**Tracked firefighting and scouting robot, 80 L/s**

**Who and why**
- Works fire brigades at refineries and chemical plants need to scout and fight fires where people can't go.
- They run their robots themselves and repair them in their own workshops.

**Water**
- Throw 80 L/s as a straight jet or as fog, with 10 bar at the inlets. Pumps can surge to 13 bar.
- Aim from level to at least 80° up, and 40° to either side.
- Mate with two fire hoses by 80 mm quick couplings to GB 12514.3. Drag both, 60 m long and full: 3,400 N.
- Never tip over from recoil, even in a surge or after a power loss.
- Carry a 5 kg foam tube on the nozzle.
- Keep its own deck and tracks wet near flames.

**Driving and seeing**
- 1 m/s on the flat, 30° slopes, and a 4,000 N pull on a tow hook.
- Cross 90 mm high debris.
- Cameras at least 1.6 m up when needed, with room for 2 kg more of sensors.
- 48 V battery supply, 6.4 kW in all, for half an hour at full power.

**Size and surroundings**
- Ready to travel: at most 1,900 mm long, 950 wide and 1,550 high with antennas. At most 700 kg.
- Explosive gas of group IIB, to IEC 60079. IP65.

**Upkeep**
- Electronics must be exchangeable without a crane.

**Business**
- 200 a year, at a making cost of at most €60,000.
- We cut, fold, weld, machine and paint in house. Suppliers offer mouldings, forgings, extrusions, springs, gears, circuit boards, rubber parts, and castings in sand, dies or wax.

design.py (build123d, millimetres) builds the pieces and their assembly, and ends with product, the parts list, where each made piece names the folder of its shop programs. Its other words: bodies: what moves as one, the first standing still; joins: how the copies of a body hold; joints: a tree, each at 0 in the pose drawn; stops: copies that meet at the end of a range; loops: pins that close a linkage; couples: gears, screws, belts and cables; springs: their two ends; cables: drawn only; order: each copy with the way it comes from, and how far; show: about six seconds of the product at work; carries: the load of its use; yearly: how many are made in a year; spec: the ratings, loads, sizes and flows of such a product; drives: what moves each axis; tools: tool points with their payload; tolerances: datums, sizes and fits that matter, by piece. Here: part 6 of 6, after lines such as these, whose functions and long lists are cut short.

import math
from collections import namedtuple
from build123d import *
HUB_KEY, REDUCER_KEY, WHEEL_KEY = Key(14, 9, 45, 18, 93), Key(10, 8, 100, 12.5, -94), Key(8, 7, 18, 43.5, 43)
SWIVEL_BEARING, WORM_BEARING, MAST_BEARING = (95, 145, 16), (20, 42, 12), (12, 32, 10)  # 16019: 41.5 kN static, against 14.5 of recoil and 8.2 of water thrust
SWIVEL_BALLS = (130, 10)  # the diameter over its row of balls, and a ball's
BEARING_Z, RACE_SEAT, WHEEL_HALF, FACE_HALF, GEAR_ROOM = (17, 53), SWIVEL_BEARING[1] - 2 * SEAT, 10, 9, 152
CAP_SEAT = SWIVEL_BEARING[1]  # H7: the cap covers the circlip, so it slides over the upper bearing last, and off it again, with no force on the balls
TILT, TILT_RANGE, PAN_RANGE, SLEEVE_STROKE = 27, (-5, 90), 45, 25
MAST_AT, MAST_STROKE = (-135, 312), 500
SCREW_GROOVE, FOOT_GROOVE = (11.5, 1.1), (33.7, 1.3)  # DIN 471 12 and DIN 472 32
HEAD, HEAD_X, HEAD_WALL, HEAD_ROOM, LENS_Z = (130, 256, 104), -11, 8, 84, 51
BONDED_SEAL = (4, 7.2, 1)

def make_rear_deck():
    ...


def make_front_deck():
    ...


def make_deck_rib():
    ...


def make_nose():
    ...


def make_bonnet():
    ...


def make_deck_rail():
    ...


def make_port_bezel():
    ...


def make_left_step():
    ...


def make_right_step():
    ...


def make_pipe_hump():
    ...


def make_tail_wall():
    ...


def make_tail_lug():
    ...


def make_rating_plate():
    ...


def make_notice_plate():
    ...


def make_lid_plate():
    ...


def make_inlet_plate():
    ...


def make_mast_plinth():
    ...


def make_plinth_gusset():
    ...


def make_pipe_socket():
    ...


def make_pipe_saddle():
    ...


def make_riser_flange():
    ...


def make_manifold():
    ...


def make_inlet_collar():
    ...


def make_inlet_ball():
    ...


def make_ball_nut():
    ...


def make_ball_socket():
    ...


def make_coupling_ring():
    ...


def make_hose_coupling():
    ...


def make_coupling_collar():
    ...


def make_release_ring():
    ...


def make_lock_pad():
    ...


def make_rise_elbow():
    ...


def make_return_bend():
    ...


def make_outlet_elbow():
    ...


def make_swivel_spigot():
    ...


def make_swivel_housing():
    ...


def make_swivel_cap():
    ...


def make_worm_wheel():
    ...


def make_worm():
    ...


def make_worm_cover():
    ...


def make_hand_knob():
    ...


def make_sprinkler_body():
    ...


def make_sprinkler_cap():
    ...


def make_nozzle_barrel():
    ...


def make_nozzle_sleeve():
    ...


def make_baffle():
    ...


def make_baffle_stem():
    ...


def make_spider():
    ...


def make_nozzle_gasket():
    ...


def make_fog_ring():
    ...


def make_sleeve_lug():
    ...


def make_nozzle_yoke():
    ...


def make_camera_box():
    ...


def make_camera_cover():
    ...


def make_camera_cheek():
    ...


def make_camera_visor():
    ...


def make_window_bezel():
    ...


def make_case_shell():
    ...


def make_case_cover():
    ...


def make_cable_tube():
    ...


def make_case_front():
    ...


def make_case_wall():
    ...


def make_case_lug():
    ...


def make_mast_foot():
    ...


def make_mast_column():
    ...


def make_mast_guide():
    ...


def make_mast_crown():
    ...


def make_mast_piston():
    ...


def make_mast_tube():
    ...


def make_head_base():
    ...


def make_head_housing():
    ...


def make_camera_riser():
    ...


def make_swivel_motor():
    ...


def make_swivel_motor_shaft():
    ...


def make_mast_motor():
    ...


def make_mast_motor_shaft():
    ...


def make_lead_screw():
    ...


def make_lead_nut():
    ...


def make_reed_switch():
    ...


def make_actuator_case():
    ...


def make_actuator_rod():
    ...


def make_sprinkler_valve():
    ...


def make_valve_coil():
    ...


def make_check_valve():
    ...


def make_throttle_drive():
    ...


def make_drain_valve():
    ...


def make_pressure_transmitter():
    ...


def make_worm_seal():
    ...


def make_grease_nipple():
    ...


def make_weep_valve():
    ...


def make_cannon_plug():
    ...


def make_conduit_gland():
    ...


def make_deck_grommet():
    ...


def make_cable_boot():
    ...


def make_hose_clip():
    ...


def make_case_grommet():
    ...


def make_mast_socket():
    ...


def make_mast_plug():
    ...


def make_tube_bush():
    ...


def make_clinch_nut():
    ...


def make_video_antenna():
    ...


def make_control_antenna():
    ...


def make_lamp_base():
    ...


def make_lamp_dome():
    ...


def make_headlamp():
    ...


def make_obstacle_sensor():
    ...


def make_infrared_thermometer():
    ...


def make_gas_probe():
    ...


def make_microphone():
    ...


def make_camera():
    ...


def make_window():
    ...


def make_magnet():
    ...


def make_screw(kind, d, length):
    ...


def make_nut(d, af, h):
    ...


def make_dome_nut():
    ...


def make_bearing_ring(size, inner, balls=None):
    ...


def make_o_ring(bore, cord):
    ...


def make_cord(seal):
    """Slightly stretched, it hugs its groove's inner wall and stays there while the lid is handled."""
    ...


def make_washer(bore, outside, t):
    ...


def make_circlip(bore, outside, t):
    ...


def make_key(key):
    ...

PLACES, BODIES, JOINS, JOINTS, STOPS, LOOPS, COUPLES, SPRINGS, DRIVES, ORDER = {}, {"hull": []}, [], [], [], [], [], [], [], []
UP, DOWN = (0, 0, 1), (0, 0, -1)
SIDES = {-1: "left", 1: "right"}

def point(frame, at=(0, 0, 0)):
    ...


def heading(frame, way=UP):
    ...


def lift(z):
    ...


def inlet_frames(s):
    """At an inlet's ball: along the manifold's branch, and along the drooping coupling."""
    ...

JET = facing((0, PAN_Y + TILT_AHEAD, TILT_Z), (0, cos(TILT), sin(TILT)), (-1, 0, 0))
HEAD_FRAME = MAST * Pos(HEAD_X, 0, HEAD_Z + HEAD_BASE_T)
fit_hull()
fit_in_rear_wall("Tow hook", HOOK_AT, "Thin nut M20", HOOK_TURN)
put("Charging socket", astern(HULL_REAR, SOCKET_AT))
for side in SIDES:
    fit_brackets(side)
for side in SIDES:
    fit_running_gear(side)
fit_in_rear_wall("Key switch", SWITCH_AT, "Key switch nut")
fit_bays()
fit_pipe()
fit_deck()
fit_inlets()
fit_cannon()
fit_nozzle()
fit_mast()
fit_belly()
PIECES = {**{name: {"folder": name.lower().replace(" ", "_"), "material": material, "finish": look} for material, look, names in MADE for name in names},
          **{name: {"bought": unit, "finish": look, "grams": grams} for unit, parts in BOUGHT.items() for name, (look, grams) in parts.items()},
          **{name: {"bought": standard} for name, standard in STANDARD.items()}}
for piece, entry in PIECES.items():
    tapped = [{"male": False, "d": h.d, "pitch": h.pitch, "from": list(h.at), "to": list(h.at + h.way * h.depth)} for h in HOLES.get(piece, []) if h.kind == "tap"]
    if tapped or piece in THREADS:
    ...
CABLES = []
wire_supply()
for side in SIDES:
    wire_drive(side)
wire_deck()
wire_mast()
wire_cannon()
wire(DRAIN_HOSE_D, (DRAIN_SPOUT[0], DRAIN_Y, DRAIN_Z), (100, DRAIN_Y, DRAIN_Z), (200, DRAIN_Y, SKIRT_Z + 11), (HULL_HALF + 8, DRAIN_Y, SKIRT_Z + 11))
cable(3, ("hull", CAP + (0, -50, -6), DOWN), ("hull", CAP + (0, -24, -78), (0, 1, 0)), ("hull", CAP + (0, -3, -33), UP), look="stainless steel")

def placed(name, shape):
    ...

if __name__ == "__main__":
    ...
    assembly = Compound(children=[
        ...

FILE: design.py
        *placed("Throttle drive", make_throttle_drive()),  # Throttle drive
        *placed("Riser flange", make_riser_flange()),  # Riser flange
        *placed("Pipe socket", make_pipe_socket()),  # Pipe socket
        *placed("Pipe saddle", make_pipe_saddle()),  # Pipe saddle
        *placed("Drain valve", make_drain_valve()),  # Drain valve
        *placed("Pressure transmitter", make_pressure_transmitter()),  # Pressure transmitter
        *placed("Cap screw M10x35", make_screw("Cap", 10, 35)),  # Cap screw M10x35
        *placed("Nut M8", make_nut(8, 13, 6.8)),  # Nut M8
        *placed("Rear deck", make_rear_deck()),  # Rear deck
        *placed("Pipe hump", make_pipe_hump()),  # Pipe hump
        *placed("Left step", make_left_step()),  # Left step
        *placed("Right step", make_right_step()),  # Right step
        *placed("Tail wall", make_tail_wall()),  # Tail wall
        *placed("Tail lug", make_tail_lug()),  # Tail lug
        *placed("Rating plate", make_rating_plate()),  # Rating plate
        *placed("Notice plate", make_notice_plate()),  # Notice plate
        *placed("Lid plate", make_lid_plate()),  # Lid plate
        *placed("Hose clip", make_hose_clip()),  # Hose clip
        *placed("Cable boot", make_cable_boot()),  # Cable boot
        *placed("Clinch nut", make_clinch_nut()),  # Clinch nut
        *placed("Mast plinth", make_mast_plinth()),  # Mast plinth
        *placed("Plinth gusset", make_plinth_gusset()),  # Plinth gusset
        *placed("Case lug", make_case_lug()),  # Case lug
        *placed("Deck rail", make_deck_rail()),  # Deck rail
        *placed("Video antenna", make_video_antenna()),  # Video antenna
        *placed("Lamp base", make_lamp_base()),  # Lamp base
        *placed("Lamp dome", make_lamp_dome()),  # Lamp dome
        *placed("Thin nut M16", make_nut(16, 24, 8)),  # Thin nut M16
        *placed("Control antenna", make_control_antenna()),  # Control antenna
        *placed("Deck grommet", make_deck_grommet()),  # Deck grommet
        *placed("Mast socket", make_mast_socket()),  # Mast socket
        *placed("Inlet plate", make_inlet_plate()),  # Inlet plate
        *placed("Front deck", make_front_deck()),  # Front deck
        *placed("Deck rib", make_deck_rib()),  # Deck rib
        *placed("Nose", make_nose()),  # Nose
        *placed("Bonnet", make_bonnet()),  # Bonnet
        *placed("Port bezel", make_port_bezel()),  # Port bezel
        *placed("Button screw M4x6", make_screw("Button", 4, 6)),  # Button screw M4x6
        *placed("Headlamp", make_headlamp()),  # Headlamp
        *placed("Obstacle sensor", make_obstacle_sensor()),  # Obstacle sensor
        *placed("Infrared thermometer", make_infrared_thermometer()),  # Infrared thermometer
        *placed("Button screw M6x12", make_screw("Button", 6, 12)),  # Button screw M6x12
        *placed("O-ring 98x3", make_o_ring(98, 3)),  # O-ring 98x3
        *placed("Manifold", make_manifold()),  # Manifold
        *placed("Check valve", make_check_valve()),  # Check valve
        *placed("O-ring 76x2", make_o_ring(76, 2)),  # O-ring 76x2
        *placed("O-ring 67x2", make_o_ring(67, 2)),  # O-ring 67x2
        *placed("Inlet collar", make_inlet_collar()),  # Inlet collar
        *placed("Inlet ball", make_inlet_ball()),  # Inlet ball
        *placed("Ball nut", make_ball_nut()),  # Ball nut
        *placed("O-ring 101x3", make_o_ring(101, 3)),  # O-ring 101x3
        *placed("Ball socket", make_ball_socket()),  # Ball socket
        *placed("Hex screw M8x10", make_screw("Hex", 8, 10)),  # Hex screw M8x10
        *placed("O-ring 76x3", make_o_ring(76, 3)),  # O-ring 76x3
        *placed("Coupling ring", make_coupling_ring()),  # Coupling ring
        *placed("Hose coupling", make_hose_coupling()),  # Hose coupling
        *placed("Coupling collar", make_coupling_collar()),  # Coupling collar
        *placed("Release ring", make_release_ring()),  # Release ring
        *placed("Lock pad", make_lock_pad()),  # Lock pad
        *placed("Swivel spigot", make_swivel_spigot()),  # Swivel spigot
        *placed("Sunk screw M6x20", make_screw("Sunk", 6, 20)),  # Sunk screw M6x20
        *placed("Swivel housing", make_swivel_housing()),  # Swivel housing
        *placed("O-ring 104x2", make_o_ring(104, 2)),  # O-ring 104x2
        *placed("Swivel bearing inner", make_bearing_ring(SWIVEL_BEARING, True, SWIVEL_BALLS)),  # Swivel bearing inner
        *placed("Swivel bearing outer", make_bearing_ring(SWIVEL_BEARING, False, SWIVEL_BALLS)),  # Swivel bearing outer
        *placed("Wheel key", make_key(WHEEL_KEY)),  # Wheel key
        *placed("Worm wheel", make_worm_wheel()),  # Worm wheel
        *placed("Circlip 95", make_circlip(91.5, 103, 3)),  # Circlip 95
        *placed("O-ring 89x3", make_o_ring(89, 3)),  # O-ring 89x3
        *placed("Worm", make_worm()),  # Worm
        *placed("Worm bearing inner", make_bearing_ring(WORM_BEARING, True)),  # Worm bearing inner
        *placed("Worm bearing outer", make_bearing_ring(WORM_BEARING, False)),  # Worm bearing outer
        *placed("Worm cover", make_worm_cover()),  # Worm cover
        *placed("Worm seal", make_worm_seal()),  # Worm seal
        *placed("O-ring 42x2", make_o_ring(42, 2)),  # O-ring 42x2
        *placed("Grease nipple", make_grease_nipple()),  # Grease nipple
        *placed("Weep valve", make_weep_valve()),  # Weep valve
        *placed("Cap screw M4x12", make_screw("Cap", 4, 12)),  # Cap screw M4x12
        *placed("Swivel motor", make_swivel_motor()),  # Swivel motor
        *placed("Swivel motor shaft", make_swivel_motor_shaft()),  # Swivel motor shaft
        *placed("Cap screw M4x14", make_screw("Cap", 4, 14)),  # Cap screw M4x14
        *placed("Swivel cap", make_swivel_cap()),  # Swivel cap
        *placed("Cap screw M6x18", make_screw("Cap", 6, 18)),  # Cap screw M6x18
        *placed("Hand knob", make_hand_knob()),  # Hand knob
        *placed("Rise elbow", make_rise_elbow()),  # Rise elbow
        *placed("Return bend", make_return_bend()),  # Return bend
        *placed("Cap screw M6x20", make_screw("Cap", 6, 20)),  # Cap screw M6x20
        *placed("Outlet elbow", make_outlet_elbow()),  # Outlet elbow
        *placed("Sprinkler valve", make_sprinkler_valve()),  # Sprinkler valve
        *placed("Valve coil", make_valve_coil()),  # Valve coil
        *placed("Sprinkler body", make_sprinkler_body()),  # Sprinkler body
        *placed("Sprinkler cap", make_sprinkler_cap()),  # Sprinkler cap
        *placed("Nozzle barrel", make_nozzle_barrel()),  # Nozzle barrel
        *placed("Nozzle gasket", make_nozzle_gasket()),  # Nozzle gasket
        *placed("Spider", make_spider()),  # Spider
        *placed("Baffle stem", make_baffle_stem()),  # Baffle stem
        *placed("Nut M12", make_nut(12, 18, 10.8)),  # Nut M12
        *placed("Nozzle yoke", make_nozzle_yoke()),  # Nozzle yoke
        *placed("Cap screw M6x25", make_screw("Cap", 6, 25)),  # Cap screw M6x25
        *placed("Actuator case", make_actuator_case()),  # Actuator case
        *placed("Actuator rod", make_actuator_rod()),  # Actuator rod
        *placed("O-ring 95x3", make_o_ring(95, 3)),  # O-ring 95x3
        *placed("Nozzle sleeve", make_nozzle_sleeve()),  # Nozzle sleeve
        *placed("Sleeve lug", make_sleeve_lug()),  # Sleeve lug
        *placed("Fog ring", make_fog_ring()),  # Fog ring
        *placed("Button screw M4x12", make_screw("Button", 4, 12)),  # Button screw M4x12
        *placed("Baffle", make_baffle()),  # Baffle
        *placed("Dome nut", make_dome_nut()),  # Dome nut
        *placed("Camera box", make_camera_box()),  # Camera box
        *placed("Camera visor", make_camera_visor()),  # Camera visor
        *placed("Window bezel", make_window_bezel()),  # Window bezel
        *placed("Window", make_window()),  # Window
        *placed("Box seal", make_cord("Box seal")),  # Box seal
        *placed("Camera cover", make_camera_cover()),  # Camera cover
        *placed("Conduit gland", make_conduit_gland()),  # Conduit gland
        *placed("Camera", make_camera()),  # Camera
        *placed("Camera cheek", make_camera_cheek()),  # Camera cheek
        *placed("Button screw M4x10", make_screw("Button", 4, 10)),  # Button screw M4x10
        *placed("Case shell", make_case_shell()),  # Case shell
        *placed("Case cover", make_case_cover()),  # Case cover
        *placed("Cable tube", make_cable_tube()),  # Cable tube
        *placed("Mast plug", make_mast_plug()),  # Mast plug
        *placed("Cannon plug", make_cannon_plug()),  # Cannon plug
        *placed("Case wall", make_case_wall()),  # Case wall
        *placed("Case front", make_case_front()),  # Case front
        *placed("Case grommet", make_case_grommet()),  # Case grommet
        *placed("Button screw M5x8", make_screw("Button", 5, 8)),  # Button screw M5x8
        *placed("Mast foot", make_mast_foot()),  # Mast foot
        *placed("Mast bearing inner", make_bearing_ring(MAST_BEARING, True)),  # Mast bearing inner
        *placed("Mast bearing outer", make_bearing_ring(MAST_BEARING, False)),  # Mast bearing outer
        *placed("Circlip 32", make_circlip(27.3, FOOT_GROOVE[0], 1.2)),  # Circlip 32
        *placed("Circlip 12", make_circlip(SCREW_GROOVE[0], 15.1, 1)),  # Circlip 12
        *placed("Mast motor", make_mast_motor()),  # Mast motor
        *placed("Mast motor shaft", make_mast_motor_shaft()),  # Mast motor shaft
        *placed("Lead screw", make_lead_screw()),  # Lead screw
        *placed("Lead nut", make_lead_nut()),  # Lead nut
        *placed("Mast piston", make_mast_piston()),  # Mast piston
        *placed("Set screw M5x16", make_screw("Set", 5, 16)),  # Set screw M5x16
        *placed("Set screw M5x20", make_screw("Set", 5, 20)),  # Set screw M5x20
        *placed("Magnet", make_magnet()),  # Magnet
        *placed("Mast tube", make_mast_tube()),  # Mast tube
        *placed("Button screw M5x16", make_screw("Button", 5, 16)),  # Button screw M5x16
        *placed("Mast column", make_mast_column()),  # Mast column
        *placed("Cap screw M5x40", make_screw("Cap", 5, 40)),  # Cap screw M5x40
        *placed("Reed switch", make_reed_switch()),  # Reed switch
        *placed("Cap screw M6x30", make_screw("Cap", 6, 30)),  # Cap screw M6x30
        *placed("Mast guide", make_mast_guide()),  # Mast guide
        *placed("Mast crown", make_mast_crown()),  # Mast crown
        *placed("Head base", make_head_base()),  # Head base
        *placed("Camera riser", make_camera_riser()),  # Camera riser
        *placed("Cap screw M4x45", make_screw("Cap", 4, 45)),  # Cap screw M4x45
        *placed("Bonded seal", make_washer(*BONDED_SEAL)),  # Bonded seal
        *placed("Tube bush", make_tube_bush()),  # Tube bush
        *placed("Head seal", make_cord("Head seal")),  # Head seal
        *placed("Head housing", make_head_housing()),  # Head housing
        *placed("Microphone", make_microphone()),  # Microphone
        *placed("Gas probe", make_gas_probe()),  # Gas probe
        *placed("Button screw M5x12", make_screw("Button", 5, 12)),  # Button screw M5x12
    ])

product = {
    "name": "Tracked firefighting and scouting robot, 80 L/s",
    "yearly": 200,
    "pieces": PIECES,
    "bodies": BODIES,
    "joins": JOINS,
    "joints": JOINTS,
    "stops": STOPS,
    "loops": LOOPS,
    "couples": COUPLES,
    "springs": SPRINGS,
    "drives": DRIVES,
    "tools": [{"on": "Head housing-1", "at": point(HEAD_FRAME * lift(HEAD[2])), "payload_kg": 2}, {"on": "Nozzle barrel-1", "at": point(JET * lift(400)), "payload_kg": 5}],  # sensors; a foam tube
    "cables": CABLES,
    "order": ORDER,
    "show": [{"move": {"left sprocket": -360, "right sprocket": -360}, "seconds": 1.5, "steady": True}, {"light": True, "seconds": 0.3},
             {"move": {"mast": MAST_STROKE, "tilt": 30}, "seconds": 1.5}, {"move": {"pan": -40, "throttle": 90}, "seconds": 1},
             {"move": {"pan": 40, "tilt": 5, "sleeve": -SLEEVE_STROKE}, "seconds": 1.5}, {"move": {"pan": 0, "tilt": 0, "sleeve": 0, "mast": 0, "throttle": 0}, "seconds": 1.2}],
    "tolerances": {"Swivel cap": {"features": [{"at": [0, 0, BEARING_Z[1] + SWIVEL_BEARING[2] / 2], "d": CAP_SEAT, "size": "H7"}]}},
    "carries": [{"on": ["Tow hook-1"], "newtons": 4000, "way": [0, -1, 0]}],
    "spec": {"grams": 600000,
             "volts": 48, "watts": 6400, "ip": 65,
             "loads": [{"on": "Nozzle barrel-1", "newtons": 3600, "way": heading(JET, DOWN), "at": point(JET * lift(400))}, {"on": "Manifold-1", "newtons": 3400, "way": [0, -1, 0]},  # recoil; two full hoses of 60 m
                       {"in": "Return bend-1", "bar": 13}, {"in": "Main pipe-1", "bar": 13}],
             "flows": [{"of": "water", "bar": 10, "in": point(inlet_frames(s)[1] * lift(210)), "out": point(JET, (46, 0, 417)), "open": {"throttle": 90}, "bore": 8} for s in SIDES]},  # bore: the nozzle's ring gap
}
